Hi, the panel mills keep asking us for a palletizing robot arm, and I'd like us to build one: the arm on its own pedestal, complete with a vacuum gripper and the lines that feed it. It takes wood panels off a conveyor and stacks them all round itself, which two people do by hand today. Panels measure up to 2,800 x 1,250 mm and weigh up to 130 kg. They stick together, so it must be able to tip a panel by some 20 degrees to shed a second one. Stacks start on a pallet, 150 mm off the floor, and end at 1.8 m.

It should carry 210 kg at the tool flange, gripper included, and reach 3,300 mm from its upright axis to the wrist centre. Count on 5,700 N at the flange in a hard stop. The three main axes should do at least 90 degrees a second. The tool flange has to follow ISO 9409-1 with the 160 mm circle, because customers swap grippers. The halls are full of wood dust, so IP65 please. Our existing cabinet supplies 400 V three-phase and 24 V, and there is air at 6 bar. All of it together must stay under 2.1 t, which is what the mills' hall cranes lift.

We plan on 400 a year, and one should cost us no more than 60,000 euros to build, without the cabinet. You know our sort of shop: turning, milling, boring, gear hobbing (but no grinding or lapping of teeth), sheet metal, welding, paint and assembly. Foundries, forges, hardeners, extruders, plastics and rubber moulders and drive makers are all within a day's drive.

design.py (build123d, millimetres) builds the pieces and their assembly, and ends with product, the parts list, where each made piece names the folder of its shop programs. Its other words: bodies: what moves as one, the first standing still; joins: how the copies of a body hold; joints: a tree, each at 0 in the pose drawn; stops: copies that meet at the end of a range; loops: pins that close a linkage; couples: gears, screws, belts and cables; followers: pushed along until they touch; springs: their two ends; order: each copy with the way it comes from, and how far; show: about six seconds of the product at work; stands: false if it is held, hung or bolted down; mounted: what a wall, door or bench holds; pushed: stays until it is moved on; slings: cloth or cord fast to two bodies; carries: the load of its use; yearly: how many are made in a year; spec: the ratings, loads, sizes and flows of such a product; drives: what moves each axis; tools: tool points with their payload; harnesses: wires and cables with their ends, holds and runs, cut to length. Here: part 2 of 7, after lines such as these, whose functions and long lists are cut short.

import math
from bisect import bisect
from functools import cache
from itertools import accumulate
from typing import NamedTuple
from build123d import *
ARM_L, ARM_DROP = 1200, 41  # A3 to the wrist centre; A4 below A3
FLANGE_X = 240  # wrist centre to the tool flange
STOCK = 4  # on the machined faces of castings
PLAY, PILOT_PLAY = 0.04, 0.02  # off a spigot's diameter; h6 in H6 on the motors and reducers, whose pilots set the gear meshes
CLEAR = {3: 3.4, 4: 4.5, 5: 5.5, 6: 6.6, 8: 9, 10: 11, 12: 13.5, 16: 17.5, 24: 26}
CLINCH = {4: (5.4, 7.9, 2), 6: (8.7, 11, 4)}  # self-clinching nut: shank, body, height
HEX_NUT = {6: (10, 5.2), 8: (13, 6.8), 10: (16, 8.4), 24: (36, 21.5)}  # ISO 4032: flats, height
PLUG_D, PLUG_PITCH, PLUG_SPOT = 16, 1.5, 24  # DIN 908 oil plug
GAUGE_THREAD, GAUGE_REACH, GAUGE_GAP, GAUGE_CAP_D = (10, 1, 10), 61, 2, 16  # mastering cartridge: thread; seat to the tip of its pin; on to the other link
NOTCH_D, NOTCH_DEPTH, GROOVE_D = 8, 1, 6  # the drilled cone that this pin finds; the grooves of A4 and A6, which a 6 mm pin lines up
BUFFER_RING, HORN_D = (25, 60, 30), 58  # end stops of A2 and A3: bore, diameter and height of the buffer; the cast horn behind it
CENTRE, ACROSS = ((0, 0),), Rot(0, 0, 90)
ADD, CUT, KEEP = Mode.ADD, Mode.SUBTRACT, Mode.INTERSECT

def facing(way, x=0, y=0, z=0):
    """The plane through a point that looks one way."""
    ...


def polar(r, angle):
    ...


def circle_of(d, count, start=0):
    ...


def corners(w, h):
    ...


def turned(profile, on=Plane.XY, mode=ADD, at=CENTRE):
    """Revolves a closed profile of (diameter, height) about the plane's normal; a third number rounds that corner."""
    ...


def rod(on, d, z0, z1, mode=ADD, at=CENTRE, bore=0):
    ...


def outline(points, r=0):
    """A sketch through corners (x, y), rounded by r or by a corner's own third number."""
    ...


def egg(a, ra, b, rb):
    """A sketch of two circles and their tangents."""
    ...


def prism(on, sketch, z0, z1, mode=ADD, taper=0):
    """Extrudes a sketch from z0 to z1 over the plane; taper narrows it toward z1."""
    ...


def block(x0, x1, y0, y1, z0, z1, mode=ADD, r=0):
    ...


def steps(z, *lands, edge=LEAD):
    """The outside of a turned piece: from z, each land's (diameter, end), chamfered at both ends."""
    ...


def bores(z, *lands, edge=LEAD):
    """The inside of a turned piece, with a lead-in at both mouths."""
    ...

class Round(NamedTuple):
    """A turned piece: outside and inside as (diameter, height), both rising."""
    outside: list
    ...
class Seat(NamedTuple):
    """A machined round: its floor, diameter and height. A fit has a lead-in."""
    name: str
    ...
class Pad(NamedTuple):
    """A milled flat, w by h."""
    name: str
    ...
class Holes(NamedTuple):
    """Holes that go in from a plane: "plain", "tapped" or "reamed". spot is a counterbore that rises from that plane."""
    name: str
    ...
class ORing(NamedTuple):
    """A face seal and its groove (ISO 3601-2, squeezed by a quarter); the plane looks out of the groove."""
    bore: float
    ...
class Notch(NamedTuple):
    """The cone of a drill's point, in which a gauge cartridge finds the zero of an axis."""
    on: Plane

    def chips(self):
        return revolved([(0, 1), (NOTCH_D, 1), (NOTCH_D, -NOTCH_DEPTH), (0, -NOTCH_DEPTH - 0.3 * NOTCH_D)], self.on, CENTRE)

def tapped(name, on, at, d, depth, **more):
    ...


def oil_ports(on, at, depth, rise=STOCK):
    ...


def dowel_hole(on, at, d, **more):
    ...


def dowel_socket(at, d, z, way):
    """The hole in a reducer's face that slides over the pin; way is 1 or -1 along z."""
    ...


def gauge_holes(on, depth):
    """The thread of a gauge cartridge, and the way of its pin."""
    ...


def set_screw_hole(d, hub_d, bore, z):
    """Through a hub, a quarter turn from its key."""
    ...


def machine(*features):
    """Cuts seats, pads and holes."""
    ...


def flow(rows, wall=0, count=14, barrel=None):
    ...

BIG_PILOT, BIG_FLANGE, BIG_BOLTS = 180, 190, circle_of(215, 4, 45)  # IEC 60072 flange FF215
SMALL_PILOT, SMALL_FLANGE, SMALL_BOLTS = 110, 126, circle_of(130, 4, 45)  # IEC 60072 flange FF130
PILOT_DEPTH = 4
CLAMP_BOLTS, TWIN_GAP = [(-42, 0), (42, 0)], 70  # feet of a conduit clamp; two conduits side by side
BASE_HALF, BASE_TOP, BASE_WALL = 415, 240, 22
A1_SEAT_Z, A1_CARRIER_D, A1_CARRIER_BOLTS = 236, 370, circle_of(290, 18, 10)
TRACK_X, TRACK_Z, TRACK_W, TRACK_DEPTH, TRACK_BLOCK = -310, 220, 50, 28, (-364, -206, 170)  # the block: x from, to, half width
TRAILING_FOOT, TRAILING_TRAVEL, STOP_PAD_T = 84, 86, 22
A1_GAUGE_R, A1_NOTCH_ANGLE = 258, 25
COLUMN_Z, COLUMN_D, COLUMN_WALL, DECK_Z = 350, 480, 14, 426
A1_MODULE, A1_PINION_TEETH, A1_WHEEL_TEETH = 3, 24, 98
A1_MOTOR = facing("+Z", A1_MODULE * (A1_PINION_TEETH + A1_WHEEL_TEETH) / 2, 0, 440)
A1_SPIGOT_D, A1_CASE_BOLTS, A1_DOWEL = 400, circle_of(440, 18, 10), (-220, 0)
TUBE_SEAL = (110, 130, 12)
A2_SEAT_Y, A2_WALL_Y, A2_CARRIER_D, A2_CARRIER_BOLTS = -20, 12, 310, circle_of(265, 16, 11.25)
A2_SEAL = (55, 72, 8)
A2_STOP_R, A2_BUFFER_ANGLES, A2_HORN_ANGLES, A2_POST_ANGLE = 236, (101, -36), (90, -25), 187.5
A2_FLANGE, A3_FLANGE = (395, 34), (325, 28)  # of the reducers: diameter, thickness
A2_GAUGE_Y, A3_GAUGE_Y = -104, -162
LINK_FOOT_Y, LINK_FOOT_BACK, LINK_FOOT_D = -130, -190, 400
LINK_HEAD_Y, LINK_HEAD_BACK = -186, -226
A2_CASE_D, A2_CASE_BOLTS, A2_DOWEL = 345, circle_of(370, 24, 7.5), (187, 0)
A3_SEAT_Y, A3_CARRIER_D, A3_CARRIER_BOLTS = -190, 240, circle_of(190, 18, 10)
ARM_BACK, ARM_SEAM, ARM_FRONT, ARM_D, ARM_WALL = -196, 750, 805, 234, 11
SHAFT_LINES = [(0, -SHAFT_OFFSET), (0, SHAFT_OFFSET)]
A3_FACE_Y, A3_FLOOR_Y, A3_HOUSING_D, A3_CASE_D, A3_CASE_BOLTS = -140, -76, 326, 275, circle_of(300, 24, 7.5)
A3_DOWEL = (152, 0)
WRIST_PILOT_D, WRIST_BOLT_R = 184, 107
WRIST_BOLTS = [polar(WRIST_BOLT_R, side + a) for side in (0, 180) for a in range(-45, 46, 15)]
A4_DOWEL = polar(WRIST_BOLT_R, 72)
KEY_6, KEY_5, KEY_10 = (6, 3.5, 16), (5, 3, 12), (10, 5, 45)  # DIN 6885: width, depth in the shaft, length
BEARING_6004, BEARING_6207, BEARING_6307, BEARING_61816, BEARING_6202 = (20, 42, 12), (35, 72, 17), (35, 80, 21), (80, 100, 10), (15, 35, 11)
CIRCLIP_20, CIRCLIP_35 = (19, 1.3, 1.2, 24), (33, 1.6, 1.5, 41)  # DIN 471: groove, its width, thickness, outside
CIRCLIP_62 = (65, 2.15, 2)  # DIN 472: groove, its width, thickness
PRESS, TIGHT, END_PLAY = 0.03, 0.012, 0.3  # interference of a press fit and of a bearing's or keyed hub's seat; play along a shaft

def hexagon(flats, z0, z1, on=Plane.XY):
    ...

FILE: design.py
def make_nut(d):
    flats, height = HEX_NUT[d]
    with BuildPart() as nut:
        hexagon(flats, 0, height)
        rod(Plane.XY, d, 0, height, CUT)
    return nut.part


@cache
def make_ring(bore, d, width):
    """A washer, a shim or a bearing's ring."""
    with BuildPart() as ring:
        rod(Plane.XY, d, 0, width, bore=bore)
    return ring.part


def make_o_ring(ring):
    with BuildPart() as part:
        Torus((ring.bore + ring.cord) / 2, ring.cord / 2)
    return part.part


def make_clinch_nut(d):
    shank, body, height = CLINCH[d]
    with BuildPart() as nut:
        turned([(d, -0.9), (shank, -0.9), (shank, 0), (body, 0), (body, height), (d, height)])
    return nut.part


def make_circlip(size):
    groove, _, t, outside = size
    with BuildPart() as clip:
        rod(Plane.XY, outside, 0, t)
        block(-5.8, 5.8, -outside / 2 - 1.5, 0, 0, t, r=2)
        rod(Plane.XY, groove, 0, t, CUT)
        block(-1.8, 1.8, -groove, 0, 0, t, CUT)
        rod(Plane.XY, 2, 0, t, CUT, [(x, 1 - outside / 2) for x in (-3.8, 3.8)])
    return clip.part


def make_bore_circlip():
    groove, _, t = CIRCLIP_62
    with BuildPart() as clip:
        rod(Plane.XY, groove, 0, t, bore=groove - 10)
        rod(Plane.XY, 8, 0, t, at=[(-9, -27.6), (9, -27.6)])
        rod(Plane.XY, groove, 0, t, KEEP)
        block(-6, 6, -groove, 0, 0, t, CUT)
        rod(Plane.XY, 2.5, 0, t, CUT, [(-9, -27.6), (9, -27.6)])
    return clip.part


def make_inner_ring(bore, d, width):
    return make_ring(bore, (2 * bore + d) / 3 - 0.06, width)


def make_outer_ring(bore, d, width):
    return make_ring((2 * bore + d) / 3, d, width)


@cache
def make_dowel(d, length):
    with BuildPart() as dowel:
        Round(steps(0, (d + TIGHT, length), edge=1)).revolve()
    return dowel.part


def make_sword_pin(d, length):
    """A locating pin whose upper half is ground to a diamond, which bears only along y, on two lands."""
    land, reach = d / 20, d / 2 - 0.04
    with BuildPart() as pin:
        add(make_dowel(d, length))
        diamond = outline([(land, -reach), (0.35 * d, 0), (land, reach), (-land, reach), (-0.35 * d, 0), (-land, -reach)])
        prism(Plane.XY, (disc(2 * d) - diamond).face(), length / 2, length, CUT)
    return pin.part


def make_gauge_cartridge():
    """Its sprung pin stands clear until the mastering probe, screwed on in place of the cap, pushes it into the notch."""
    d, _, long = GAUGE_THREAD
    with BuildPart() as gauge:
        Round(steps(-GAUGE_REACH, (4, 8 - GAUGE_REACH), (6.9, -long), (d, 0), (GAUGE_CAP_D, 18), edge=1.5)).revolve()
        with BuildSketch(Plane.XY.offset(18)):
            RegularPolygon(3, 6, major_radius=False)
        extrude(amount=-5, mode=CUT)
    return gauge.part


def make_shaft_seal(bore, d, width):
    with BuildPart() as seal:
        turned([(bore + 3, 0), (d + 0.2, 0), (d + 0.2, width), (d - 4, width), (d - 4, 2), (bore + 7, 2), (bore + 5, width - 1), (bore - 0.6, width - 1), (bore - 0.6, width - 3)])
    return seal.part


def make_oil_plug():
    with BuildPart() as plug:
        Round(steps(-12, (PLUG_D, 0), (21, 3), edge=0.5)).revolve()
        with BuildSketch(Plane.XY.offset(3)):
            RegularPolygon(4, 6, major_radius=False)
        extrude(amount=-7.5, mode=CUT)
    return plug.part


def key_seat(key, d, z):
    """The floor of a keyway at height z on the +x side of a shaft."""
    return Plane((d / 2 - key[1], 0, z), x_dir=(0, 0, 1), z_dir=(1, 0, 0))


def key_shape(key, on, mode=ADD):
    width, _, length = key
    prism(on, egg(((width - length) / 2, 0), width / 2, ((length - width) / 2, 0), width / 2), 0, min(width, 8), mode)


def keyway_top(key, d):
    return d / 2 - key[1] + min(key[0], 8) + 0.3


def hub_keyway(key, d, z0, z1):
    block(0, keyway_top(key, d), -key[0] / 2, key[0] / 2, z0, z1, CUT)


@cache
def make_key(key):
    with BuildPart() as part:
        key_shape(key, Plane.XY)
    return part.part


BACKLASH = 0.1


def tooth_half_angle(module, count, r):
    base, pressure = module * count / 2 * math.cos(math.radians(20)), math.radians(20)
    roll = math.acos(min(base / r, 1))
    return (math.pi - BACKLASH) / (2 * count) + math.tan(pressure) - pressure - math.tan(roll) + roll


def spur_teeth(module, count, z0, z1):
    """Involute teeth, 20 degrees, the first on +x."""
    pitch = module * count / 2
    root, tip = pitch - 1.25 * module, pitch + module
    start = max(root, pitch * math.cos(math.radians(20)))
    edges = []
    for k in range(count):
        at = lambda r, side, k=k: polar(r, 360 * k / count + side * math.degrees(tooth_half_angle(module, count, r)))
        for side in (-1, 1):
            edges.append(Edge.make_three_point_arc(*(at(r, side) for r in (start, (start + tip) / 2, tip))))
            edges += [Edge.make_line(at(root, side), at(start, side))] if start > root else []
        edges += [Edge.make_line(at(tip, -1), at(tip, 1)), Edge.make_line(at(root, 1), at(root, -1, k + 1))]
    face = Face(Wire(edges))
    prism(Plane.XY, face if face.normal_at().Z > 0 else -face, z0, z1)


# ---------------------------------------------------------------- Servomotors (flange face on z = 0, shaft toward -z)
class Motor(NamedTuple):
    flange: float
    flange_t: float
    body: float
    length: float
    pilot: float
    bolts: list
    screw: int
    shaft: float
    shaft_l: float
    key: tuple
    plugs: str  # the way that the swivel sockets look

    @property
    def room(self):
        return self.body - 22

    @property
    def seal(self):
        return ORing(self.pilot + 3, 2, facing("-Z"))

    @property
    def sockets(self):
        """Mouths of the power and the resolver socket."""
        side = self.body / 2 + 22
        spots = {"+Y": [(side, 24, self.length - 100), (side, 24, self.length - 55)], "-Z": [(side, 20, self.length - 64), (side, -20, self.length - 64)],
                 "+Z": [(24, 0, self.length + 20), (-24, 0, self.length + 20)]}
        return [facing(self.plugs, *p) for p in spots[self.plugs]]


MAIN_MOTOR = Motor(BIG_FLANGE, 16, 166, 272, BIG_PILOT, BIG_BOLTS, 12, 32, 58, KEY_10, "+Y")
LONG_MOTOR = MAIN_MOTOR._replace(length=306, plugs="-Z")
SMALL_MOTOR = Motor(SMALL_FLANGE, 11, 116, 227, SMALL_PILOT, SMALL_BOLTS, 8, 20, 30, KEY_6, "-Z")
INNER_MOTOR = SMALL_MOTOR._replace(plugs="+Z")
PINION_BORE, PINION_SCREW_Z = MAIN_MOTOR.shaft - TIGHT, -22  # pressed on the motor's k6 shaft
MOTOR_SHAFT_THREAD = tapped("draw bolt", facing("-Z", z=-MAIN_MOTOR.shaft_l), CENTRE, 10, 24)  # DIN 332 centre hole
DRAW_BOLT_L = 160
DRAW_BOLT_Z = 20 - MAIN_MOTOR.shaft_l - DRAW_BOLT_L
BRAKE_ZONE, RESOLVER_ZONE, RESOLVER_D, TAIL_SHAFT_D = (-78, -44), (-34, -12), 52, 18  # from the motor's back


def make_motor_housing(m):
    def octagon(flats, corner):
        h, c = flats / 2, flats / 2 - corner
        return outline([(h, -c), (h, c), (c, h), (-c, h), (-h, c), (-h, -c), (-c, -h), (c, -h)], 4)
    corner = m.body - 2 * m.bolts[0][0] + 1.7 * m.screw
    with BuildPart() as housing:
        prism(Plane.XY, octagon(m.flange, 0.09 * m.flange), 0, m.flange_t)
        prism(Plane.XY, octagon(m.body - 4, corner - 1), m.flange_t, m.length - 30)
        for z0, z1 in ((m.flange_t, m.flange_t + 24), (m.length - 84, m.length - 34)):  # end shields
            prism(Plane.XY, octagon(m.body, corner), z0, z1)
        prism(Plane.XY, octagon(m.body - 2, corner), m.length - 30, m.length, taper=6)
        Round(steps(0.5 - PILOT_DEPTH, (m.pilot - PILOT_PLAY, 2))).revolve()
        rod(Plane.XY, m.screw, m.length, m.length + 3, at=circle_of(0.78 * m.body, 4, 45))
        if m.plugs != "+Z":
            rod(Plane.XY, 38, m.length, m.length + 12)  # cap over the shaft's end
        for mouth in m.sockets:
            rod(mouth, 25, -37 if m.plugs != "+Z" else -20, 0)
            if m.plugs != "+Z":
                rod(facing("-X", *mouth.offset(-24).origin), 22, 0, 27)
        rod(Plane.XY, CLEAR[m.screw], 0, m.flange_t, CUT, m.bolts)
        machine(m.seal)
        turned([(0, -5), (m.shaft + 0.1, -5), (m.shaft + 0.1, 26), (m.room, 26), (m.room, m.length + BRAKE_ZONE[1]), (RESOLVER_D, m.length + BRAKE_ZONE[1]),
                (RESOLVER_D, m.length + RESOLVER_ZONE[1]), (0, m.length + RESOLVER_ZONE[1])], mode=CUT)
    return housing.part


def make_motor_stator(m):
    with BuildPart() as stator:
        Round(steps(28, (m.room - 8, 44), (m.room, m.length - 98), (m.room - 8, m.length - 82), edge=3), bores(28, (0.6 * m.room, m.length - 82))).revolve()
    return stator.part


def make_motor_rotor(m):
    with BuildPart() as rotor:
        Round(steps(-m.shaft_l, (m.shaft + TIGHT, 26.2), (m.shaft + 10, 44), (0.6 * m.room - 2, m.length - 98), (TAIL_SHAFT_D, m.length + RESOLVER_ZONE[1] - 0.2))).revolve()
        key_shape(m.key, key_seat(m.key, m.shaft, 3 + m.key[2] / 2 - m.shaft_l))
        if m.shaft == MAIN_MOTOR.shaft:
            machine(MOTOR_SHAFT_THREAD)
    return rotor.part


def make_motor_brake(m):
    with BuildPart() as brake:
        rod(Plane.XY.offset(m.length), m.room, *BRAKE_ZONE, bore=TAIL_SHAFT_D + 0.1)
    return brake.part


def make_resolver(m):
    with BuildPart() as resolver:
        rod(Plane.XY.offset(m.length), RESOLVER_D, *RESOLVER_ZONE, bore=TAIL_SHAFT_D + 1)
    return resolver.part


# ---------------------------------------------------------------- Axis 1
RING_Z, SCALLOP_Z, SCALLOP_W = 244, 296, 30
A1_DOG = (310, 268, 44)  # x, z, diameter
A1_GAUGE = gauge_holes(facing("+Z", A1_GAUGE_R, 0, BASE_TOP + GAUGE_GAP + GAUGE_REACH), GAUGE_REACH)
A1_DRAIN = oil_ports(facing("-X", 4 - COLUMN_D / 2, 0, RING_Z + 15), CENTRE, (COLUMN_D - A1_CARRIER_D) / 2)  # at the foot of the oil room
TRAILING_LUG, TRACK_PLAY, TRACK_COVER_T = (30, 36), 0.4, 12
TRAILING_H = A1_DOG[1] + 18 - TRACK_Z + TRACK_DEPTH
TRACK_COVER = (106, 336)
A1_GEAR_Z, A1_GEAR_W, A1_WEB_T, A1_HUB_D, A1_HUB_BOLTS = 372, 28, 17, 130, circle_of(152, 6)
TUBE_BOLTS, TUBE_FLANGE_T = circle_of(138, 4, 45), 8
A1_CARRIER_THREADS = [tapped("base screws", facing("-Z", z=A1_SEAT_Z), A1_CARRIER_BOLTS, 16, 32), tapped("tube screws", facing("-Z", z=A1_SEAT_Z), TUBE_BOLTS, 6, 14)]
A1_CASE_RING, A1_TUBE_RING = ORing(406, 3, facing("+Z", z=COLUMN_Z)), ORing(118, 3, facing("-Z", z=A1_SEAT_Z))
A1_HUB_THREADS = [tapped("wheel screws", facing("+Z", z=A1_GEAR_Z), A1_HUB_BOLTS, 8, 16)]
A1_WHEEL = Round(steps(0, (A1_MODULE * (A1_WHEEL_TEETH + 2), A1_GEAR_W), edge=0), bores(0, (A1_HUB_D, A1_WEB_T), (176, A1_GEAR_W)))
A1_WHEEL_HOLES = Holes("wheel screws", facing("+Z", z=A1_WEB_T), A1_HUB_BOLTS, CLEAR[8], A1_WEB_T)
A1_PINION = Round(steps(0, (A1_MODULE * (A1_PINION_TEETH + 2), A1_GEAR_W + 2), (56, 60), edge=0), bores(0, (PINION_BORE, 60)))
A1_PINION_Z = A1_GEAR_Z - 1 - A1_MOTOR.origin.Z
A1_PINION_HOLE = set_screw_hole(8, A1_PINION.outside[-1][0], MAIN_MOTOR.shaft, PINION_SCREW_Z - A1_PINION_Z)
CABLE_TUBE = Round(steps(-TUBE_FLANGE_T, (156, 0), (TUBE_SEAL[0], 194), edge=1.5), bores(-TUBE_FLANGE_T, (100, 194), edge=2))
CABLE_TUBE_HOLES = Holes("tube screws", facing("-Z", z=-TUBE_FLANGE_T), TUBE_BOLTS, CLEAR[6], TUBE_FLANGE_T)


def make_a1_reducer_case():
    x, z, d = A1_DOG
    r = math.hypot(*A1_CASE_BOLTS[0])
    with BuildPart() as case:
        Round(steps(RING_Z, (COLUMN_D, COLUMN_Z), (A1_SPIGOT_D - PILOT_PLAY, COLUMN_Z + 6), edge=2), bores(RING_Z, (A1_CARRIER_D + 0.1, 338.2), (175, COLUMN_Z + 6))).revolve()
        with BuildSketch(Plane.XY.offset(RING_Z)):
            with PolarLocations(r + SCALLOP_W / 2, len(A1_CASE_BOLTS), 10):
                SlotOverall(2 * SCALLOP_W, SCALLOP_W)
        extrude(amount=SCALLOP_Z - RING_Z, mode=CUT)
        rod(Plane.XY, CLEAR[16], SCALLOP_Z, COLUMN_Z, CUT, A1_CASE_BOLTS)
        dowel_socket(A1_DOWEL, 10, COLUMN_Z, -1)
        machine(A1_CASE_RING)
        block(COLUMN_D / 2 - 5, x, -20, 20, z - 15, z + 15)  # stop dog
        Round(steps(-36, (d, 36), edge=3)).revolve(facing("+Y", x, 0, z))
        rod(A1_GAUGE[0].on, 24, -25, 0)
        machine(*A1_GAUGE, A1_DRAIN)
    return case.part


def trailing_outlines():
    """The foot that runs in the track, and the lug that the dog meets."""
    return outline(corners(TRACK_W - TRACK_PLAY, TRAILING_FOOT), 3), outline(corners(*TRAILING_LUG), 4)


def make_trailing_stop():
    foot, lug = trailing_outlines()
    with BuildPart() as stop:
        prism(Plane.XY, foot, 0, TRACK_DEPTH - TRACK_PLAY)
        prism(Plane.XY, lug, TRACK_DEPTH - TRACK_PLAY, TRAILING_H)
    return stop.part


def make_stop_pad():
    with BuildPart() as pad:
        prism(Plane.XY, outline(corners(TRACK_W - 1, STOP_PAD_T), 10), 0, TRACK_DEPTH - 3)
    return pad.part


def make_a1_reducer_carrier():
    with BuildPart() as carrier:
        Round(steps(A1_SEAT_Z, (A1_CARRIER_D - PILOT_PLAY, 338)), bores(A1_SEAT_Z, (TUBE_SEAL[0] + 0.1, 338))).revolve()
        machine(*A1_CARRIER_THREADS, A1_TUBE_RING)
    return carrier.part


def make_a1_reducer_input():
    with BuildPart() as hub:
        Round(steps(338.2, (174.9, A1_GEAR_Z), (A1_HUB_D - PLAY, A1_GEAR_Z + 10)), bores(338.2, (TUBE_SEAL[0] + 6, A1_GEAR_Z + 10))).revolve()
        machine(*A1_HUB_THREADS)
    return hub.part


def make_a1_centre_wheel():
    with BuildPart() as wheel:
        spur_teeth(A1_MODULE, A1_WHEEL_TEETH, 0, A1_GEAR_W)
        A1_WHEEL.bore()
        machine(A1_WHEEL_HOLES)
    return wheel.part


def make_a1_pinion():
    with BuildPart() as pinion:
        spur_teeth(A1_MODULE, A1_PINION_TEETH, 0, A1_GEAR_W + 2)
        hub, end = A1_PINION.outside[-1]
        rod(Plane.XY, hub, A1_GEAR_W + 2, end)
        A1_PINION.bore()
        hub_keyway(KEY_10, MAIN_MOTOR.shaft, 0, end)
        machine(A1_PINION_HOLE)
    return pinion.part


def make_cable_tube():
    with BuildPart() as tube:
        CABLE_TUBE.revolve()
        machine(CABLE_TUBE_HOLES)
    return tube.part


# ---------------------------------------------------------------- Axes 2 and 3 (reducers along z, which points to the robot's right)
A2_END, A3_START = 162, 80
A2_CARRIER_THREADS = [tapped("column screws", facing("-Z", z=-A2_SEAT_Y), A2_CARRIER_BOLTS, 16, 32)]
A3_CARRIER_THREADS = [tapped("link screws", facing("+Z", z=-A3_SEAT_Y), A3_CARRIER_BOLTS, 16, 30)]
A2_CARRIER_RING, A2_CASE_RING = ORing(220, 3, facing("-Z", z=-A2_SEAT_Y)), ORing(350, 2, facing("+Z", z=-LINK_FOOT_Y))
A3_CARRIER_RING, A3_CASE_RING = ORing(158, 3, facing("+Z", z=-A3_SEAT_Y)), ORing(280, 2, facing("-Z", z=-A3_FACE_Y))
INPUT_D, A2_HUB_D, A3_HUB_D = 40, A2_SEAL[0], 52
STOP_BUFFER = Round(steps(0, (BUFFER_RING[0] + 1, BUFFER_RING[2]), (38, BUFFER_RING[2] + 5)), bores(0, (CLEAR[10], 22), (17.5, BUFFER_RING[2] + 5)))  # only keeps the ring in its cradle
MASTERING = {"A1": -A1_NOTCH_ANGLE, "A2": -90, "A3": 90, "A4": 0, "A5": 0, "A6": 0}  # where gauges and notches meet
A2_NOTCH = Notch(Plane(Rot(0, 0, A2_HORN_ANGLES[0] + MASTERING["A2"]) * facing("+X", A2_FLANGE[0] / 2, 0, -A2_GAUGE_Y).location))
A3_NOTCH = Notch(Plane(Rot(0, 0, 180 + MASTERING["A3"]) * facing("+X", A3_FLANGE[0] / 2, 0, -A3_GAUGE_Y).location))


def make_a2_reducer_case():
    d, t = A2_FLANGE
    with BuildPart() as case:
        Round(steps(30, (A2_CASE_D, -LINK_FOOT_Y - t), (d, -LINK_FOOT_Y), (A2_CASE_D - PILOT_PLAY, A2_END)), bores(30, (A2_CARRIER_D + 0.1, A2_END - 5), (INPUT_D + 1, A2_END))).revolve()
        rod(Plane.XY, CLEAR[12], -LINK_FOOT_Y - t, -LINK_FOOT_Y, CUT, A2_CASE_BOLTS)
        dowel_socket(A2_DOWEL, 10, -LINK_FOOT_Y, -1)
        machine(A2_CASE_RING, A2_NOTCH)
    return case.part


def make_a2_reducer_carrier():
    with BuildPart() as carrier:
        Round(steps(-A2_SEAT_Y, (A2_CARRIER_D - PILOT_PLAY, A2_END - 5.2)), bores(-A2_SEAT_Y, (INPUT_D + 1, A2_END - 5.2))).revolve()
        machine(*A2_CARRIER_THREADS, A2_CARRIER_RING)
    return carrier.part


def make_a3_reducer_case():
    d, t = A3_FLANGE
    with BuildPart() as case:
        Round(steps(A3_START, (A3_CASE_D - PILOT_PLAY, -A3_FACE_Y), (d, t - A3_FACE_Y), (A3_CASE_D, -LINK_HEAD_Y - 3)), bores(A3_START, (A3_CARRIER_D + 0.1, -LINK_HEAD_Y - 3))).revolve()
        rod(Plane.XY, CLEAR[12], -A3_FACE_Y, t - A3_FACE_Y, CUT, A3_CASE_BOLTS)
        dowel_socket(A3_DOWEL, 10, -A3_FACE_Y, 1)
        machine(A3_CASE_RING, A3_NOTCH)
    return case.part


def make_a3_reducer_carrier():
    with BuildPart() as carrier:
        Round(steps(A3_START, (A3_CARRIER_D - PILOT_PLAY, -A3_SEAT_Y)), bores(A3_START, (INPUT_D + 1, -A3_SEAT_Y))).revolve()
        machine(*A3_CARRIER_THREADS, A3_CARRIER_RING)
    return carrier.part


def make_input_pinion(hub_d, hub_l, length):
    """A reducer's input gear, as it sits on the motor's shaft: keyed, and drawn against the shaft's end by a bolt."""
    m = MAIN_MOTOR
    with BuildPart() as pinion:
        Round(steps(26 - length, (INPUT_D, -hub_l), (hub_d, -8), edge=2)).revolve()
        spur_teeth(2, 17, -length, 27 - length)
        rod(Plane.XY, PINION_BORE, -m.shaft_l, 0, CUT)
        hub_keyway(m.key, m.shaft, -m.shaft_l, 0)
        machine(Holes("draw bolt", facing("-Z", z=DRAW_BOLT_Z), CENTRE, CLEAR[10], DRAW_BOLT_L, spot=17, rise=length + DRAW_BOLT_Z))
    return pinion.part


def make_stop_buffer():
    with BuildPart() as buffer:
        STOP_BUFFER.revolve()
    return buffer.part


# ---------------------------------------------------------------- Wrist: input gears and axis 4 (x from the wrist centre
HOUSING_X, HOUSING_L, HOUSING_WALL, HOUSING_BORE, HOUSING_SPIGOT = ARM_FRONT - ARM_L, 95, 53, 152, 5
HOUSING = facing("+X", HOUSING_X)
WRIST_MODULE, WRIST_PINION_TEETH, WRIST_WHEEL_TEETH = 2, 17, 70
A5_TEETH, A4_TEETH = (59, 73), (76, 90)  # from the housing's back
PINION_BEARINGS, PINION_TAIL, PINION_SEAL = (11, 41), 30, (20, 42, 7)
PINION_SHOULDER = PINION_BEARINGS[0] + BEARING_6004[2]
SHAFT_D, COUPLING_D, COUPLING_L = 20, 35, 52
JAW_D, JAW_HUB_L, JAW_GAP = 40, 25, 16  # backlash-free jaw coupling, size 19
CONNECTING_TUBE, STUB_COLLAR, STUB_SPIGOT = (35, 2), 14, 20
A4_FLANGE_T, A4_BARREL_D, A4_BARREL_END = 20, 196, -240
A4_CASE_BOLTS = [polar(WRIST_BOLT_R, a) for a in (60, 120, 240, 300)]
BODY_X, BODY_FLANGE_D, BODY_FLANGE_T, BODY_BOLTS, BODY_DOWEL = -228, 194, 16, circle_of(168, 20, 9), (84, 0)
REAR_BEARING_X, FRONT_BEARING_X = BODY_X + 3, -118
HOLLOW_D, WHEEL_SEAT_D, HOLLOW_X = 35, 32, (-342, -46)
HOLLOW_KEYS = [(WHEEL_SEAT_D, -331), (HOLLOW_D, -84)]
# The rear bearing locates the hollow shaft both ways, between a shoulder and a circlip. Shims (DIN 988) go from one side of it to the other to set the A5 bevels' backlash.
HOLLOW_SHIM = (HOLLOW_D + 0.1, 45, 1)
HOLLOW_SHIM_XS = (REAR_BEARING_X + BEARING_6307[2], REAR_BEARING_X - HOLLOW_SHIM[2])
CENTRE_BEARING_END = HOLLOW_X[1] + BEARING_6202[2]  # this bearing is shut in between the hollow shaft and a lip of its bevel, and locates the centre shaft both ways
CENTRE_X, BEVEL_SEAT_D, BEVEL_SEAT = HOUSING_X - HOUSING_SPIGOT + SMALL_MOTOR.shaft_l + END_PLAY, 15, (16, 34)  # the small bevels' seat, from their apex
STUB_L = JAW_HUB_L + STUB_COLLAR
CONNECTING_X = (ARM_BACK + SMALL_MOTOR.shaft_l + JAW_GAP + STUB_L, ARM_FRONT - PINION_TAIL - JAW_GAP - STUB_L)
CONNECTING_L, END_KEY = CONNECTING_X[1] - CONNECTING_X[0], 13
BEVEL_KEY = sum(BEVEL_SEAT) / 2 - 1
BEVEL_SHIM = (BEVEL_SEAT_D + 0.1, 21, -BEVEL_SEAT[1] - CENTRE_BEARING_END)  # DIN 988; sets the backlash
A4_LIP_END = A4_BARREL_END + 6

HOUSING_POCKET = 68, 142, 62, 22  # hub, outer diameter, bosses, floor
GEAR_HOUSING = Round(steps(-HOUSING_SPIGOT, (WRIST_PILOT_D - PILOT_PLAY, 0), (ARM_D, HOUSING_L)),
                     bores(-HOUSING_SPIGOT, (SMALL_PILOT, PILOT_DEPTH - HOUSING_SPIGOT), (44, HOUSING_WALL), (HOUSING_BORE, HOUSING_L)))
HOUSING_MOTOR_HOLES = tapped("A6 motor screws", facing("-Z", z=-HOUSING_SPIGOT), SMALL_BOLTS, 8, 16)
HOUSING_CASE_HOLES = tapped("A4 case screws", facing("+Z", z=HOUSING_L), A4_CASE_BOLTS, 10, 22)
HOUSING_BOLT_HOLES = Holes("wrist screws", facing("+Z", z=HOUSING_L), WRIST_BOLTS, CLEAR[10], HOUSING_L)
HOUSING_DOWEL_HOLES = [dowel_hole(facing(way, *A4_DOWEL, z), (0, 0), 6) for way, z in (("-Z", 0), ("+Z", HOUSING_L))]
HOUSING_OIL_PORTS = [oil_ports(facing(way, 0, s * (ARM_D / 2 - 1), z), CENTRE, 11, 1) for way, s, z in (("+Y", 1, 64), ("-Y", -1, 82))]  # to fill and to drain
HOUSING_CUTS = [Holes("pinion shafts", facing("+Z", z=HOUSING_L), SHAFT_LINES, COUPLING_D + 2, HOUSING_L + HOUSING_SPIGOT),
                Seat("front bearing seats", facing("+Z", z=PINION_BEARINGS[1]), BEARING_6004[1] - TIGHT, HOUSING_L - PINION_BEARINGS[1], True, SHAFT_LINES), HOUSING_CASE_HOLES,
                Seat("rear bearing seats", facing("-Z", z=PINION_SHOULDER), BEARING_6004[1] - TIGHT, PINION_SHOULDER + HOUSING_SPIGOT, True, SHAFT_LINES),
                HOUSING_BOLT_HOLES, HOUSING_MOTOR_HOLES, *HOUSING_DOWEL_HOLES, *HOUSING_OIL_PORTS]
A4_CARRIER_RING = A1_TUBE_RING._replace(on=facing("+Z", z=BODY_X))
A4_CARRIER_THREADS = [tapped("wrist body screws", facing("+Z", z=BODY_X), BODY_BOLTS, 8, 16)]
COUPLING = Round(steps(0, (COUPLING_D, COUPLING_L)), bores(0, (SHAFT_D + PLAY, COUPLING_L)))  # slides on k6 shafts
COUPLING_HOLE = set_screw_hole(6, COUPLING_D, SHAFT_D, END_KEY)
HUB_SLIT, HUB_SCREW_HOLE = 1.5, Holes("clamping screw", facing("+Y", -14.5, 4, JAW_HUB_L / 2), CENTRE, CLEAR[4], 4, spot=7.6, rise=JAW_D / 2)
HUB_THREAD = tapped("clamping screw", HUB_SCREW_HOLE.on.offset(-HUB_SCREW_HOLE.depth - HUB_SLIT / 2), CENTRE, 4, 16, blind=False)
A5_WHEEL_TEETH_X = [HOUSING_X + z for z in A5_TEETH]
A5_WHEEL = Round(steps(HOLLOW_X[0] + 2, (56, A5_WHEEL_TEETH_X[0]), (WRIST_MODULE * (WRIST_WHEEL_TEETH + 2), A5_WHEEL_TEETH_X[1]), edge=0),
                 bores(HOLLOW_X[0] + 2, (WHEEL_SEAT_D - TIGHT, A5_WHEEL_TEETH_X[1]), edge=0.4))
HOLLOW_SHAFT = Round(steps(HOLLOW_X[0], (WHEEL_SEAT_D + TIGHT, A5_WHEEL_TEETH_X[1]), (HOLLOW_D - 0.1, HOLLOW_SHIM_XS[1] - CIRCLIP_35[1]), (CIRCLIP_35[0], HOLLOW_SHIM_XS[1]),
                           (HOLLOW_D + TIGHT, HOLLOW_SHIM_XS[0] + HOLLOW_SHIM[2]), (40, FRONT_BEARING_X), (HOLLOW_D + TIGHT, HOLLOW_X[1])),
                     bores(HOLLOW_X[0], (22, HOLLOW_X[1] - 2), (29, HOLLOW_X[1]), edge=0.5))
CENTRE_SHAFT = Round(steps(CENTRE_X, (SHAFT_D, HOLLOW_X[1]), (BEVEL_SEAT_D + TIGHT, -BEVEL_SEAT[0])))
SHAFT_STUB = Round(steps(0, (SHAFT_D + TIGHT, JAW_HUB_L), (CONNECTING_TUBE[0], STUB_L), (CONNECTING_TUBE[0] - 2 * CONNECTING_TUBE[1] - PLAY, STUB_L + STUB_SPIGOT)))


def housing_pocket():
    """The cored ring behind the gears, which leaves a hub and a boss for each pinion shaft"""
    hub_d, outer_d, boss_d, floor = HOUSING_POCKET
    with BuildPart() as pocket:
        with BuildSketch(Plane.XY.offset(floor)) as ring:
            Circle(outer_d / 2)
            with Locations(*SHAFT_LINES):
                Circle(boss_d / 2, mode=CUT)
            fillet([v for v in ring.vertices() if abs(v.X) > 1 and abs(v.Y) > 1], 8)
            Circle(hub_d / 2, mode=CUT)
        extrude(amount=HOUSING_L - floor)
        fillet(pocket.edges().group_by(Axis.Z)[0], 5)
    return pocket.part

def make_wrist_gear_housing():
    pocket = housing_pocket()
    with BuildPart() as housing:
        GEAR_HOUSING.revolve()
        add(pocket, mode=CUT)
        machine(*HOUSING_CUTS)
    return housing.part


def make_coupling():
    with BuildPart() as coupling:
        COUPLING.revolve()
        hub_keyway(KEY_6, SHAFT_D, 0, COUPLING_L)
        machine(COUPLING_HOLE)
    return coupling.part


def make_connecting_shaft():
    d, wall = CONNECTING_TUBE
    with BuildPart() as shaft:
        rod(Plane.XY, d, 0, CONNECTING_L, bore=d - 2 * wall)
    return shaft.part


def make_shaft_stub():
    with BuildPart() as stub:
        SHAFT_STUB.revolve()
        key_shape(KEY_6, key_seat(KEY_6, SHAFT_D, END_KEY), CUT)
    return stub.part


def sectors(bore, z0, z1, wide, angles):
    """Jaws of a coupling, or legs of its spider."""
    section = Plane.XZ * outline([(bore / 2, z0), (JAW_D / 2, z0), (JAW_D / 2, z1), (bore / 2, z1)])
    add([Rot(0, 0, a - wide / 2) * Solid.revolve(section, wide, Axis.Z) for a in angles])


def make_coupling_hub():
    """Flush with the shaft's end on z = 0, its jaws toward -z; slit for its clamping screw."""
    with BuildPart() as hub:
        rod(Plane.XY, JAW_D, 0, JAW_HUB_L, bore=SHAFT_D + TIGHT)
        sectors(SHAFT_D + 1, 2 - JAW_GAP, 0, 30, (30, 150, 270))
        hub_keyway(KEY_6, SHAFT_D, 0, JAW_HUB_L)
        block(-JAW_D, 0, -HUB_SLIT / 2, HUB_SLIT / 2, 0, JAW_HUB_L, CUT)
        machine(HUB_SCREW_HOLE, HUB_THREAD)
    return hub.part


def make_coupling_spider():
    with BuildPart() as spider:
        rod(Plane.XY, SHAFT_D, 2 - JAW_GAP, -2)
        sectors(SHAFT_D - 4, 2 - JAW_GAP, -2, 31, range(0, 360, 60))  # squeezed between the jaws
    return spider.part


def wrist_pinion_shaft(teeth, head):
    (groove, width, *_), seat = CIRCLIP_20, SHAFT_D + TIGHT
    return Round(steps(-PINION_TAIL, (seat, PINION_BEARINGS[0] - width), (groove, PINION_BEARINGS[0]), (seat, HOUSING_WALL), (26, teeth[0]), head, edge=0.5))


def make_wrist_pinion(teeth):
    with BuildPart() as pinion:
        wrist_pinion_shaft(teeth, (24, teeth[0] + 2)).revolve()
        spur_teeth(WRIST_MODULE, WRIST_PINION_TEETH, *teeth)
        key_shape(KEY_6, key_seat(KEY_6, SHAFT_D, END_KEY - PINION_TAIL), CUT)
    return pinion.part


def make_a4_reducer_case():
    face = HOUSING_X + HOUSING_L
    with BuildPart() as case:
        Round(steps(face - 4, (HOUSING_BORE - PLAY, face), (ARM_D, face + A4_FLANGE_T), (A4_BARREL_D, A4_LIP_END)), bores(face - 4, (60.1, face + 4), (160.1, A4_LIP_END))).revolve()
        rod(Plane.XY, CLEAR[10], face, face + A4_FLANGE_T, CUT, WRIST_BOLTS + A4_CASE_BOLTS)
        dowel_socket(A4_DOWEL, 6, face, 1)
        rod(Plane.XY, 184.1, A4_BARREL_END - 12.2, A4_LIP_END, CUT)
        rod(Plane.XY, GROOVE_D, A4_BARREL_END, A4_LIP_END, CUT, [(0, A4_BARREL_D / 2)])
    return case.part


def make_a4_reducer_carrier():
    back = HOUSING_X + HOUSING_L + 4.2
    with BuildPart() as carrier:
        Round(steps(back, (160, A4_BARREL_END - 12), (184, A4_LIP_END + 1), (BODY_FLANGE_D, BODY_X), (BEARING_6307[1] - PLAY, REAR_BEARING_X)),
              bores(back, (60.1, A4_BARREL_END), (36, BODY_X - 2), (62, REAR_BEARING_X))).revolve()
        rod(Plane.XY, GROOVE_D, A4_LIP_END, BODY_X, CUT, [(0, A4_BARREL_D / 2)])
        dowel_socket(BODY_DOWEL, 6, BODY_X, -1)
        machine(*A4_CARRIER_THREADS, A4_CARRIER_RING)
    return carrier.part


def make_a4_input_wheel():
    with BuildPart() as wheel:
        spur_teeth(WRIST_MODULE, WRIST_WHEEL_TEETH, *(HOUSING_X + z for z in A4_TEETH))
        rod(Plane.XY, 60, HOUSING_X + A4_TEETH[1], A4_BARREL_END - 0.2)
        rod(Plane.XY, 38, HOUSING_X, 0, CUT)
    return wheel.part


def make_a5_input_wheel():
    with BuildPart() as wheel:
        spur_teeth(WRIST_MODULE, WRIST_WHEEL_TEETH, *A5_WHEEL_TEETH_X)
        rod(Plane.XY, *A5_WHEEL.outside[0], A5_WHEEL_TEETH_X[0])
        A5_WHEEL.bore()
        hub_keyway(KEY_6, WHEEL_SEAT_D, HOUSING_X, 0)
    return wheel.part


def make_hollow_shaft():
    with BuildPart() as shaft:
        HOLLOW_SHAFT.revolve()
        for seat in HOLLOW_KEYS:
            key_shape(KEY_6, key_seat(KEY_6, *seat), CUT)
    return shaft.part


def make_centre_shaft():
    with BuildPart() as shaft:
        CENTRE_SHAFT.revolve()
        key_shape(KEY_6, key_seat(KEY_6, SHAFT_D, CENTRE_X + END_KEY), CUT)
        key_shape(KEY_5, key_seat(KEY_5, BEVEL_SEAT_D, -BEVEL_KEY), CUT)
    return shaft.part


A5_MITRE, A6_MITRE = (2.25, 30, 12), (2, 20, 7)  # module, teeth, face width


def make_mitre_gear(mitre, bore, key, hub_d, hub_end, lip=0):
    """A mitre gear with its apex at the origin and its hub toward +z. With lip, its H6 bore ends there and also seats a bearing."""
    module, count, face = mitre
    cone, lean = module * count / math.sqrt(2), math.sqrt(0.5)
    small = 1 - face / cone
    spot = lambda h, y=0: Vector((cone + h) * lean, y, (cone - h) * lean)
    flank = [(h * module, (cone + h * module) * tooth_half_angle(module, count / lean, cone + h * module) - 0.04) for h in (-1.6, -0.6, 0.2, 0.9)]
    heel = [spot(h, -w) for h, w in flank] + [spot(h, w) for h, w in flank[::-1]]
    root, back = spot(-1.25 * module), spot(-2.4 * module)
    tooth = Solid.make_loft([Wire.make_polygon([p * f for p in heel]) for f in (small + 0.01, 0.99)], ruled=True)
    with BuildPart() as gear:
        turned([(0, back.Z * small), (2 * back.X * small, back.Z * small), (2 * root.X * small, root.Z * small), (2 * root.X, root.Z), (2 * back.X, back.Z),
                (hub_d, back.Z), (hub_d, hub_end), (0, hub_end)])
        with PolarLocations(0, count):
            add(tooth, clean=False)
        rod(Plane.XY, bore - 5, 0, hub_end, CUT)
        rod(Plane.XY, bore if lip else bore - TIGHT, lip, hub_end, CUT)
        hub_keyway(key, bore, 2 * lip, hub_end)
    return gear.part


# ---------------------------------------------------------------- Wrist body and axis 5
HEAD_D, HEAD_Y, HEAD_ROOM_D = 116, 48, 78
A5_CARRIER_D, A5_FLANGE_BACK, A5_CARRIER_BOLTS = 170, 30, [polar(72, a) for a in range(-120, 121, 20)]
CARTRIDGE_D, CARTRIDGE_NOSE_D, CARTRIDGE_Y, CARTRIDGE_BOLTS = 80, 50, (40, HEAD_Y, 78), [polar(31, a) for a in (65, 115, 245, 295)]
CARTRIDGE_BEARINGS = (44, 56)
BACK_FACE_D = 148  # inner edge of the face under the flange screws

BODY_BOLT_HOLES = Holes("A4 screws", facing("-X", BODY_X), BODY_BOLTS, CLEAR[8], BODY_FLANGE_T + STOCK)
BODY_DOWEL_HOLE = dowel_hole(BODY_BOLT_HOLES.on, BODY_DOWEL, 6)
BODY_A5_HOLES = Holes("A5 carrier screws", facing("-Y", y=A5_FLANGE_BACK), A5_CARRIER_BOLTS, CLEAR[10], HEAD_Y + STOCK - A5_FLANGE_BACK, spot=17.5, rise=8)
BODY_CARTRIDGE_HOLES = tapped("cartridge screws", facing("-Y", y=-HEAD_Y), CARTRIDGE_BOLTS, 6, 11)
CARTRIDGE_RING = ORing(71, 2, facing("-Y", y=-HEAD_Y))  # outside the cartridge's screws
BODY_OIL_PORTS = [oil_ports(facing(way, 0, -4, s * (HEAD_D / 2 - 3)), CENTRE, 20) for way, s in (("+Z", 1), ("-Z", -1))]  # to fill and to drain
A5_GAUGE_X, NECK_HALF = -70, 47
A5_NOTCH = Notch(facing("-Y", A5_GAUGE_X, -NECK_HALF))
BODY_CUTS = [Pad("A5 face", facing("+Y", y=HEAD_Y), 180, 180, STOCK), Seat("A5 pilot", facing("+Y", y=HEAD_Y - 6), HEAD_ROOM_D + 6, 6, True),
             Pad("cartridge face", facing("-Y", y=-HEAD_Y), 130, 130, STOCK), Seat("cartridge seat", facing("-Y", y=-26), CARTRIDGE_NOSE_D, HEAD_Y - 26, True),
             BODY_A5_HOLES, BODY_CARTRIDGE_HOLES, Pad("recess in the neck", facing("-Y", -128, 1.5 - NECK_HALF), 70, 22), Seat("A4 face", facing("-X", BODY_X), BODY_FLANGE_D + 8, STOCK),
             Seat("rear bearing seat", facing("-X", REAR_BEARING_X + BEARING_6307[2]), BEARING_6307[1] - TIGHT, REAR_BEARING_X + BEARING_6307[2] - BODY_X, True),
             Seat("front bearing seat", facing("-X", FRONT_BEARING_X + 22), BEARING_6207[1] - TIGHT, 28, True), BODY_BOLT_HOLES, BODY_DOWEL_HOLE, CARTRIDGE_RING, *BODY_OIL_PORTS, A5_NOTCH]


@cache
def wrist_body_body():
    neck = [(BODY_X + 10, 68, 68), (-195, 61, 57), (-150, 54, 50), (-105, 51, NECK_HALF), (-60, 52, NECK_HALF), (-15, 54, NECK_HALF)]  # x, half height, half width
    with BuildPart() as body:
        turned([(0, BODY_X - STOCK), (BODY_FLANGE_D, BODY_X - STOCK), (BODY_FLANGE_D, BODY_X + BODY_FLANGE_T + 3), (0, BODY_X + BODY_FLANGE_T + 3)], facing("+X"))
        add(flow([(x, -h, x, h, -w, w, 2.2) for x, h, w in neck], count=8), clean=False)
        turned([(0, -HEAD_Y - STOCK), (HEAD_D - 12, -HEAD_Y - STOCK), (HEAD_D, 6 - HEAD_Y), (HEAD_D, A5_FLANGE_BACK - 7), (HEAD_D + 10, A5_FLANGE_BACK - 2),
                (A5_CARRIER_D, A5_FLANGE_BACK - 2), (A5_CARRIER_D, HEAD_Y + STOCK), (0, HEAD_Y + STOCK)], facing("+Y"))
    return body.part


@cache
def wrist_body_room():
    with BuildPart() as room:
        turned([(0, BODY_X - 20), (74, BODY_X - 20), (74, -200), (76, -196), (76, FRONT_BEARING_X - 6), (66, FRONT_BEARING_X), (66, FRONT_BEARING_X + 17),
                (76, FRONT_BEARING_X + 22), (76, 0), (0, 0)], facing("+X"))
        turned([(0, -70), (44, -70), (44, -37), (56, -24), (HEAD_ROOM_D, -10), (HEAD_ROOM_D, 70), (0, 70)], facing("+Y"))
    return room.part


def make_wrist_body():
    with BuildPart() as body:
        add(wrist_body_body(), clean=False)
        add(wrist_body_room(), mode=CUT, clean=False)
        rod(facing("+X", BODY_X + BODY_FLANGE_T), BODY_FLANGE_D + 4, 0, 2 * STOCK, CUT, bore=BACK_FACE_D)
        machine(*BODY_CUTS)
    return body.part


DRUM_D, DRUM_Y, A5_CASE_D, A5_FLANGE_T = 230, (54, 128), 186, 18
A5_CASE_BOLTS, DRUM_COVER_BOLTS = circle_of(208, 12, 15), circle_of(204, 6)
DRUM_COVER_Y, DRUM_COVER_H = DRUM_Y[1] + A5_FLANGE_T, 34
A5_CARRIER_RING, DRUM_COVER_RING = A1_TUBE_RING._replace(on=facing("-Z", z=HEAD_Y)), ORing(185, 2, facing("+Z", z=DRUM_COVER_Y))
A5_CARRIER_THREADS = [tapped("wrist body screws", facing("-Z", z=HEAD_Y), A5_CARRIER_BOLTS, 10, 20)]
A5_CASE_THREADS = [tapped("cover screws", facing("+Z", z=DRUM_COVER_Y), DRUM_COVER_BOLTS, 6, 13)]
A5_CASE_HOLES = Holes("case screws", facing("+Z", z=DRUM_Y[1] + 9), A5_CASE_BOLTS, CLEAR[8], 9, spot=15, rise=A5_FLANGE_T - 9)
DRUM_COVER = Round([(DRUM_D - 2, 0), (DRUM_D, 1), (DRUM_D, 12), (DRUM_D - 28, 27, 16), (110, DRUM_COVER_H, 300), (0, DRUM_COVER_H)], [(182, 0), (180, 1), (180, 14), (110, 26), (0, 26)])
DRUM_COVER_HOLES = Holes("cover screws", facing("+Z", z=19), DRUM_COVER_BOLTS, CLEAR[6], 19, spot=12, rise=12)
DRUM_COVER_PORT = oil_ports(facing("+Z", 18, 50, DRUM_COVER_H - 2), CENTRE, 8, 2)


def make_a5_reducer_case():
    with BuildPart() as case:
        Round(steps(DRUM_Y[0] + 4, (A5_CASE_D - PILOT_PLAY, DRUM_Y[1]), (DRUM_D, DRUM_COVER_Y), (180 - PLAY, DRUM_COVER_Y + 4)), bores(DRUM_Y[0] + 4, (A5_CARRIER_D + 0.1, DRUM_COVER_Y + 0.2), (26, DRUM_COVER_Y + 4))).revolve()
        machine(A5_CASE_HOLES, *A5_CASE_THREADS, DRUM_COVER_RING)
    return case.part


def make_a5_reducer_carrier():
    with BuildPart() as carrier:
        Round(steps(HEAD_Y - 4, (HEAD_ROOM_D + 6 - PLAY, HEAD_Y), (A5_CARRIER_D, DRUM_COVER_Y)), bores(HEAD_Y - 4, (30.1, DRUM_COVER_Y))).revolve()
        machine(*A5_CARRIER_THREADS, A5_CARRIER_RING)
    return carrier.part


def make_a5_reducer_input():
    with BuildPart() as shaft:
        Round(steps(26, (SHAFT_D + TIGHT, HEAD_Y - 5), (30, DRUM_COVER_Y))).revolve()
        key_shape(KEY_6, key_seat(KEY_6, SHAFT_D, 35.5))
    return shaft.part


def make_drum_cover():
    with BuildPart() as cover:
        DRUM_COVER.revolve()
        machine(DRUM_COVER_HOLES, DRUM_COVER_PORT)
    return cover.part


# ---------------------------------------------------------------- Swing housing and axis 6
SIDE_TEETH, IDLER_TEETH, SIDE_GEAR_Y = 26, 34, (82, 98)
IDLER_X = WRIST_MODULE * (SIDE_TEETH + IDLER_TEETH) / 2
A6_APEX_X = 2 * IDLER_X
CHEEK_Y, CHEEK, GEAR_POCKET = (54, 110), ((0, 0), 85, (A6_APEX_X, 0), 62), ((0, 0), 56, (A6_APEX_X, 0), 44)
SIDE_COVER_T = 20
SIDE_COVER_BOLTS = [(x, s * z) for x, z in (polar(70, 155), polar(70, 100), (IDLER_X, 61.5), (A6_APEX_X + 37, 37)) for s in (-1, 1)]
NOSE_D, NOSE_X, A6_CASE_D, A6_BACK_X = 200, 195, 150, 168
A6_FLANGE_T, A6_CASE_BOLTS, A6_DOWEL, A6_OUT_X = 12, circle_of(180, 16, 11.25), (0, -91), 220
TOOL_FLANGE_D, TOOL_PILOT_D, TOOL_CIRCLE = 196, 100, circle_of(160, 12)  # ISO 9409-1-160
TOOL_FLANGE_BOLTS, A6_GROOVE = circle_of(122, 12, 15), (0, TOOL_FLANGE_D / 2)
IDLER_PIN_D, FORK_SEAL, FORK_LIP_D, CARTRIDGE_COLLAR_D = 12, (80, 95, 8), 88, 84
FORK_SEAL_Y, SUPPORT_Y = 56.5, 65  # the seal stops on a lip; the support bearing is pressed up to the cartridge's collar on the bench
POCKET_FLOOR = SUPPORT_Y + BEARING_61816[2]

SWING_A5_HOLES = tapped("A5 case screws", facing("+Y", y=DRUM_Y[1]), A5_CASE_BOLTS, 8, 18)
SWING_A6_HOLES = tapped("A6 case screws", facing("+X", NOSE_X), A6_CASE_BOLTS, 8, 15)
SWING_DOWEL_HOLE = dowel_hole(SWING_A6_HOLES.on, A6_DOWEL, 6)
SWING_COVER_HOLES = tapped("cover screws", facing("-Y", y=-CHEEK_Y[1]), SIDE_COVER_BOLTS, 6, 14)
SWING_CARTRIDGE_HOLES = tapped("cartridge screws", facing("-Y", A6_APEX_X, -HEAD_Y), CARTRIDGE_BOLTS, 6, 11)
SWING_DRIVER_HOLES = Holes("for the driver", facing("-Y", y=-CHEEK_Y[1]), [A5_CARRIER_BOLTS[0], A5_CARRIER_BOLTS[-1]], 17, CHEEK_Y[1] - CHEEK_Y[0])
A5_GAUGE = gauge_holes(facing("-Y", A5_GAUGE_X, -CHEEK_Y[1]), CHEEK_Y[1] - CHEEK_Y[0])
SWING_OIL_PORT = oil_ports(facing("+Z", 156, 0, NOSE_D / 2 - 3), CENTRE, 34)
CARTRIDGE_BOSS_D = CARTRIDGE_D + 20
SWING_CUTS = [Seat("drum face", facing("+Y", y=DRUM_Y[1]), DRUM_D + 8, STOCK), Seat("A5 case seat", facing("+Y", y=DRUM_Y[0]), A5_CASE_D, DRUM_Y[1] - DRUM_Y[0], True),
              SWING_A5_HOLES, Pad("cover face", facing("-Y", 48, -CHEEK_Y[1]), 290, 190, STOCK),
              Seat("support bearing seat", facing("-Y", y=END_PLAY - SUPPORT_Y), BEARING_61816[1] - TIGHT, BEARING_61816[2] + END_PLAY, True),
              Seat("fork seal seat", facing("-Y", y=-FORK_SEAL_Y), FORK_SEAL[1], SUPPORT_Y - END_PLAY - FORK_SEAL_Y, True),
              Seat("lip behind the seal", facing("-Y", y=1 - CHEEK_Y[0]), FORK_LIP_D, FORK_SEAL_Y - CHEEK_Y[0] + 1),
              Seat("cartridge room", facing("-Y", A6_APEX_X, -HEAD_Y), CARTRIDGE_COLLAR_D + 1, POCKET_FLOOR - HEAD_Y),
              Seat("cartridge seat", facing("-Y", A6_APEX_X, -8), CARTRIDGE_NOSE_D, HEAD_Y - 8, True),
              Holes("idler pin", facing("-Y", IDLER_X, 2 - POCKET_FLOOR), CENTRE, IDLER_PIN_D, 12, "reamed", True, 18, 2),
              SWING_COVER_HOLES, SWING_CARTRIDGE_HOLES, Seat("nose face", facing("+X", NOSE_X), NOSE_D + 8, STOCK),
              Seat("A6 case seat", facing("+X", A6_BACK_X - 1), A6_CASE_D, NOSE_X - A6_BACK_X + 1, True), SWING_A6_HOLES, SWING_DOWEL_HOLE, SWING_DRIVER_HOLES, *A5_GAUGE, SWING_OIL_PORT]
SEAL_LAND = [(CARTRIDGE_D - 3, HEAD_Y), (CARTRIDGE_D - 0.1, HEAD_Y + 5), (CARTRIDGE_D - 0.1, SUPPORT_Y - 1)]  # its taper opens the lip and leads the bearing on
CARTRIDGE = Round([*steps(CARTRIDGE_Y[0], (CARTRIDGE_NOSE_D - PLAY, HEAD_Y))[:2], (CARTRIDGE_NOSE_D - PLAY, HEAD_Y), *SEAL_LAND,
                   *steps(SUPPORT_Y, (CARTRIDGE_D + TIGHT, POCKET_FLOOR), (CARTRIDGE_COLLAR_D, CARTRIDGE_Y[2]), edge=0)],
                  bores(CARTRIDGE_Y[0], (BEARING_6004[1] - TIGHT, CARTRIDGE_BEARINGS[1] + BEARING_6004[2]), (36, CARTRIDGE_Y[2])))  # the lip takes the bevel's thrust
BEVEL_SPACER = Round(steps(BEVEL_SEAT[1], (26, CARTRIDGE_BEARINGS[0]), edge=0.3), bores(BEVEL_SEAT[1], (SHAFT_D + 0.1, CARTRIDGE_BEARINGS[0]), edge=0.3))
CARTRIDGE_HOLES = Holes("cartridge screws", facing("+Z", z=HEAD_Y + 16), CARTRIDGE_BOLTS, CLEAR[6], 16, spot=11, rise=CARTRIDGE_Y[2] - HEAD_Y - 16)
GEAR_SHAFT_SEATS, GEAR_SHAFT_END = [(BEVEL_SEAT_D + TIGHT, BEVEL_SEAT[1]), (SHAFT_D + TIGHT, CARTRIDGE_BEARINGS[1] + BEARING_6004[2])], (26, CHEEK_Y[1] - END_PLAY)
GEAR_SHAFT = Round(steps(BEVEL_SEAT[0], *GEAR_SHAFT_SEATS, GEAR_SHAFT_END))
GEAR_SHAFT_BLANK = Round(steps(BEVEL_SEAT[0], *GEAR_SHAFT_SEATS, (GEAR_SHAFT_END[0], SIDE_GEAR_Y[0]), (WRIST_MODULE * (SIDE_TEETH + 2), SIDE_GEAR_Y[1]), GEAR_SHAFT_END))
IDLER_HUB = (44, CHEEK_Y[1] - 1)
IDLER = Round(steps(SIDE_GEAR_Y[0], (WRIST_MODULE * (IDLER_TEETH + 2), SIDE_GEAR_Y[1]), IDLER_HUB, edge=0),
              bores(SIDE_GEAR_Y[0], (BEARING_6004[1] - TIGHT, SIDE_GEAR_Y[1] - 3), (36, IDLER_HUB[1])))
IDLER_BEARING_Y = SIDE_GEAR_Y[1] - 3 - BEARING_6004[2]
IDLER_PIN = Round(steps(POCKET_FLOOR - 13, (IDLER_PIN_D + PRESS, POCKET_FLOOR - 2), (17, POCKET_FLOOR + 2), (26, IDLER_BEARING_Y), (SHAFT_D + TIGHT, CHEEK_Y[1] - END_PLAY)))
SIDE_COVER_HOLES = Holes("cover screws", facing("+Z", z=9), SIDE_COVER_BOLTS, CLEAR[6], 9, spot=13, rise=SIDE_COVER_T - 9)
SIDE_COVER_PORT = oil_ports(facing("+Z", -34, 0, SIDE_COVER_T - 4), CENTRE, SIDE_COVER_T - 4)
SIDE_COVER_GAUGE_HOLE = Holes("gauge cartridge", facing("+Z", A5_GAUGE_X, 0, SIDE_COVER_T), CENTRE, GAUGE_CAP_D + 1, SIDE_COVER_T)
SIDE_COVER_CLAMP_HOLES = tapped("hose clamp", facing("+Z", 84, 0, SIDE_COVER_T).rotated((0, 0, 90)), CLAMP_BOLTS, 8, 14)
SIDE_COVER_EDGE = 10
A6_CASE_RING = A3_CARRIER_RING._replace(on=facing("-Z", z=NOSE_X))
REDUCER_CAP_D, REDUCER_CAP_T = 30, 6  # shuts the bore by which an anvil backs the input shaft while its bevel is pressed on
REDUCER_CAP = Round(steps(A6_OUT_X - REDUCER_CAP_T, (REDUCER_CAP_D + 0.2, A6_OUT_X)))
A6_CARRIER_THREADS = [tapped("flange screws", facing("+Z", z=A6_OUT_X), TOOL_FLANGE_BOLTS, 10, 18)]
TOOL_FLANGE = Round(steps(A6_OUT_X - 3, (TOOL_FLANGE_D, FLANGE_X - 15), (TOOL_FLANGE_D - 3, FLANGE_X - 12), (TOOL_FLANGE_D, FLANGE_X), edge=1.5),
                    bores(A6_OUT_X - 3, (140, A6_OUT_X), (80, FLANGE_X - 8), (TOOL_PILOT_D, FLANGE_X)))
TOOL_FLANGE_HOLES = Holes("flange screws", facing("+Z", z=FLANGE_X - 11), TOOL_FLANGE_BOLTS, CLEAR[10], FLANGE_X - 11 - A6_OUT_X, spot=17.5, rise=11)
TOOL_THREADS = tapped("tool screws", facing("+Z", z=FLANGE_X), TOOL_CIRCLE[1:], 10, FLANGE_X - A6_OUT_X + 3, blind=False)
TOOL_PIN_HOLE = Holes("locating pin", facing("+Z", z=FLANGE_X), TOOL_CIRCLE[:1], 10, 12, "reamed", True)


@cache
def swing_body():
    left, right = facing("+Y"), facing("-Y")
    with BuildPart() as body:
        turned([(0, 89), (84, 89), (NOSE_D - 16, 127), (NOSE_D, 146, 30), (NOSE_D, NOSE_X + STOCK), (0, NOSE_X + STOCK)], facing("+X"))
        turned([(0, DRUM_Y[0]), (DRUM_D - 16, DRUM_Y[0]), (DRUM_D, DRUM_Y[0] + 8, 8), (DRUM_D, DRUM_Y[1] + STOCK), (0, DRUM_Y[1] + STOCK)], left)
        prism(left, egg((30, 0), 84, (135, 0), 52), DRUM_Y[0], 106, taper=20)  # blends the drum into the nose
        prism(right, egg(*CHEEK), CHEEK_Y[0], CHEEK_Y[1] + STOCK)
        turned([(0, 26), (CARTRIDGE_BOSS_D - 34, 28), (CARTRIDGE_BOSS_D, 39, 5), (CARTRIDGE_BOSS_D, CHEEK_Y[0] + 4), (0, CHEEK_Y[0] + 4)], facing("-Y", A6_APEX_X))
    return body.part


@cache
def swing_room():
    with BuildPart() as room:
        rod(facing("+Y"), A5_CASE_D - 7, 0, 150)
        rod(facing("-Y"), FORK_LIP_D - 7, 0, 100)
        prism(facing("-Y"), egg(*GEAR_POCKET), POCKET_FLOOR, 130)
        turned([(0, 96), (54, 96), (60, 100), (60, 152), (120, A6_BACK_X + 2), (A6_CASE_D - 7, A6_BACK_X + 2), (A6_CASE_D - 7, 220), (0, 220)], facing("+X"))
        prism(Plane.XZ, outline([(100, -30), (130, -70), (176, -62), (176, 62), (130, 70), (100, 30)], 6), -34, 24)
        rod(facing("-Y", A6_APEX_X), CARTRIDGE_NOSE_D - 7, 0, 100)
    return room.part


def make_swing_housing():
    with BuildPart() as housing:
        add(swing_body(), clean=False)
        add(swing_room(), mode=CUT, clean=False)
        machine(*SWING_CUTS)
    return housing.part


def make_bearing_cartridge():
    with BuildPart() as cartridge:
        CARTRIDGE.revolve()
        machine(CARTRIDGE_HOLES)
    return cartridge.part


def make_gear_shaft():
    with BuildPart() as shaft:
        GEAR_SHAFT.revolve()
        spur_teeth(WRIST_MODULE, SIDE_TEETH, *SIDE_GEAR_Y)
        key_shape(KEY_5, key_seat(KEY_5, BEVEL_SEAT_D, BEVEL_KEY), CUT)
    return shaft.part


def make_idler_gear():
    with BuildPart() as gear:
        spur_teeth(WRIST_MODULE, IDLER_TEETH, *SIDE_GEAR_Y)
        rod(Plane.XY, IDLER_HUB[0], SIDE_GEAR_Y[1], IDLER_HUB[1])
        IDLER.bore()
    return gear.part


def make_idler_pin():
    with BuildPart() as pin:
        IDLER_PIN.revolve()
    return pin.part
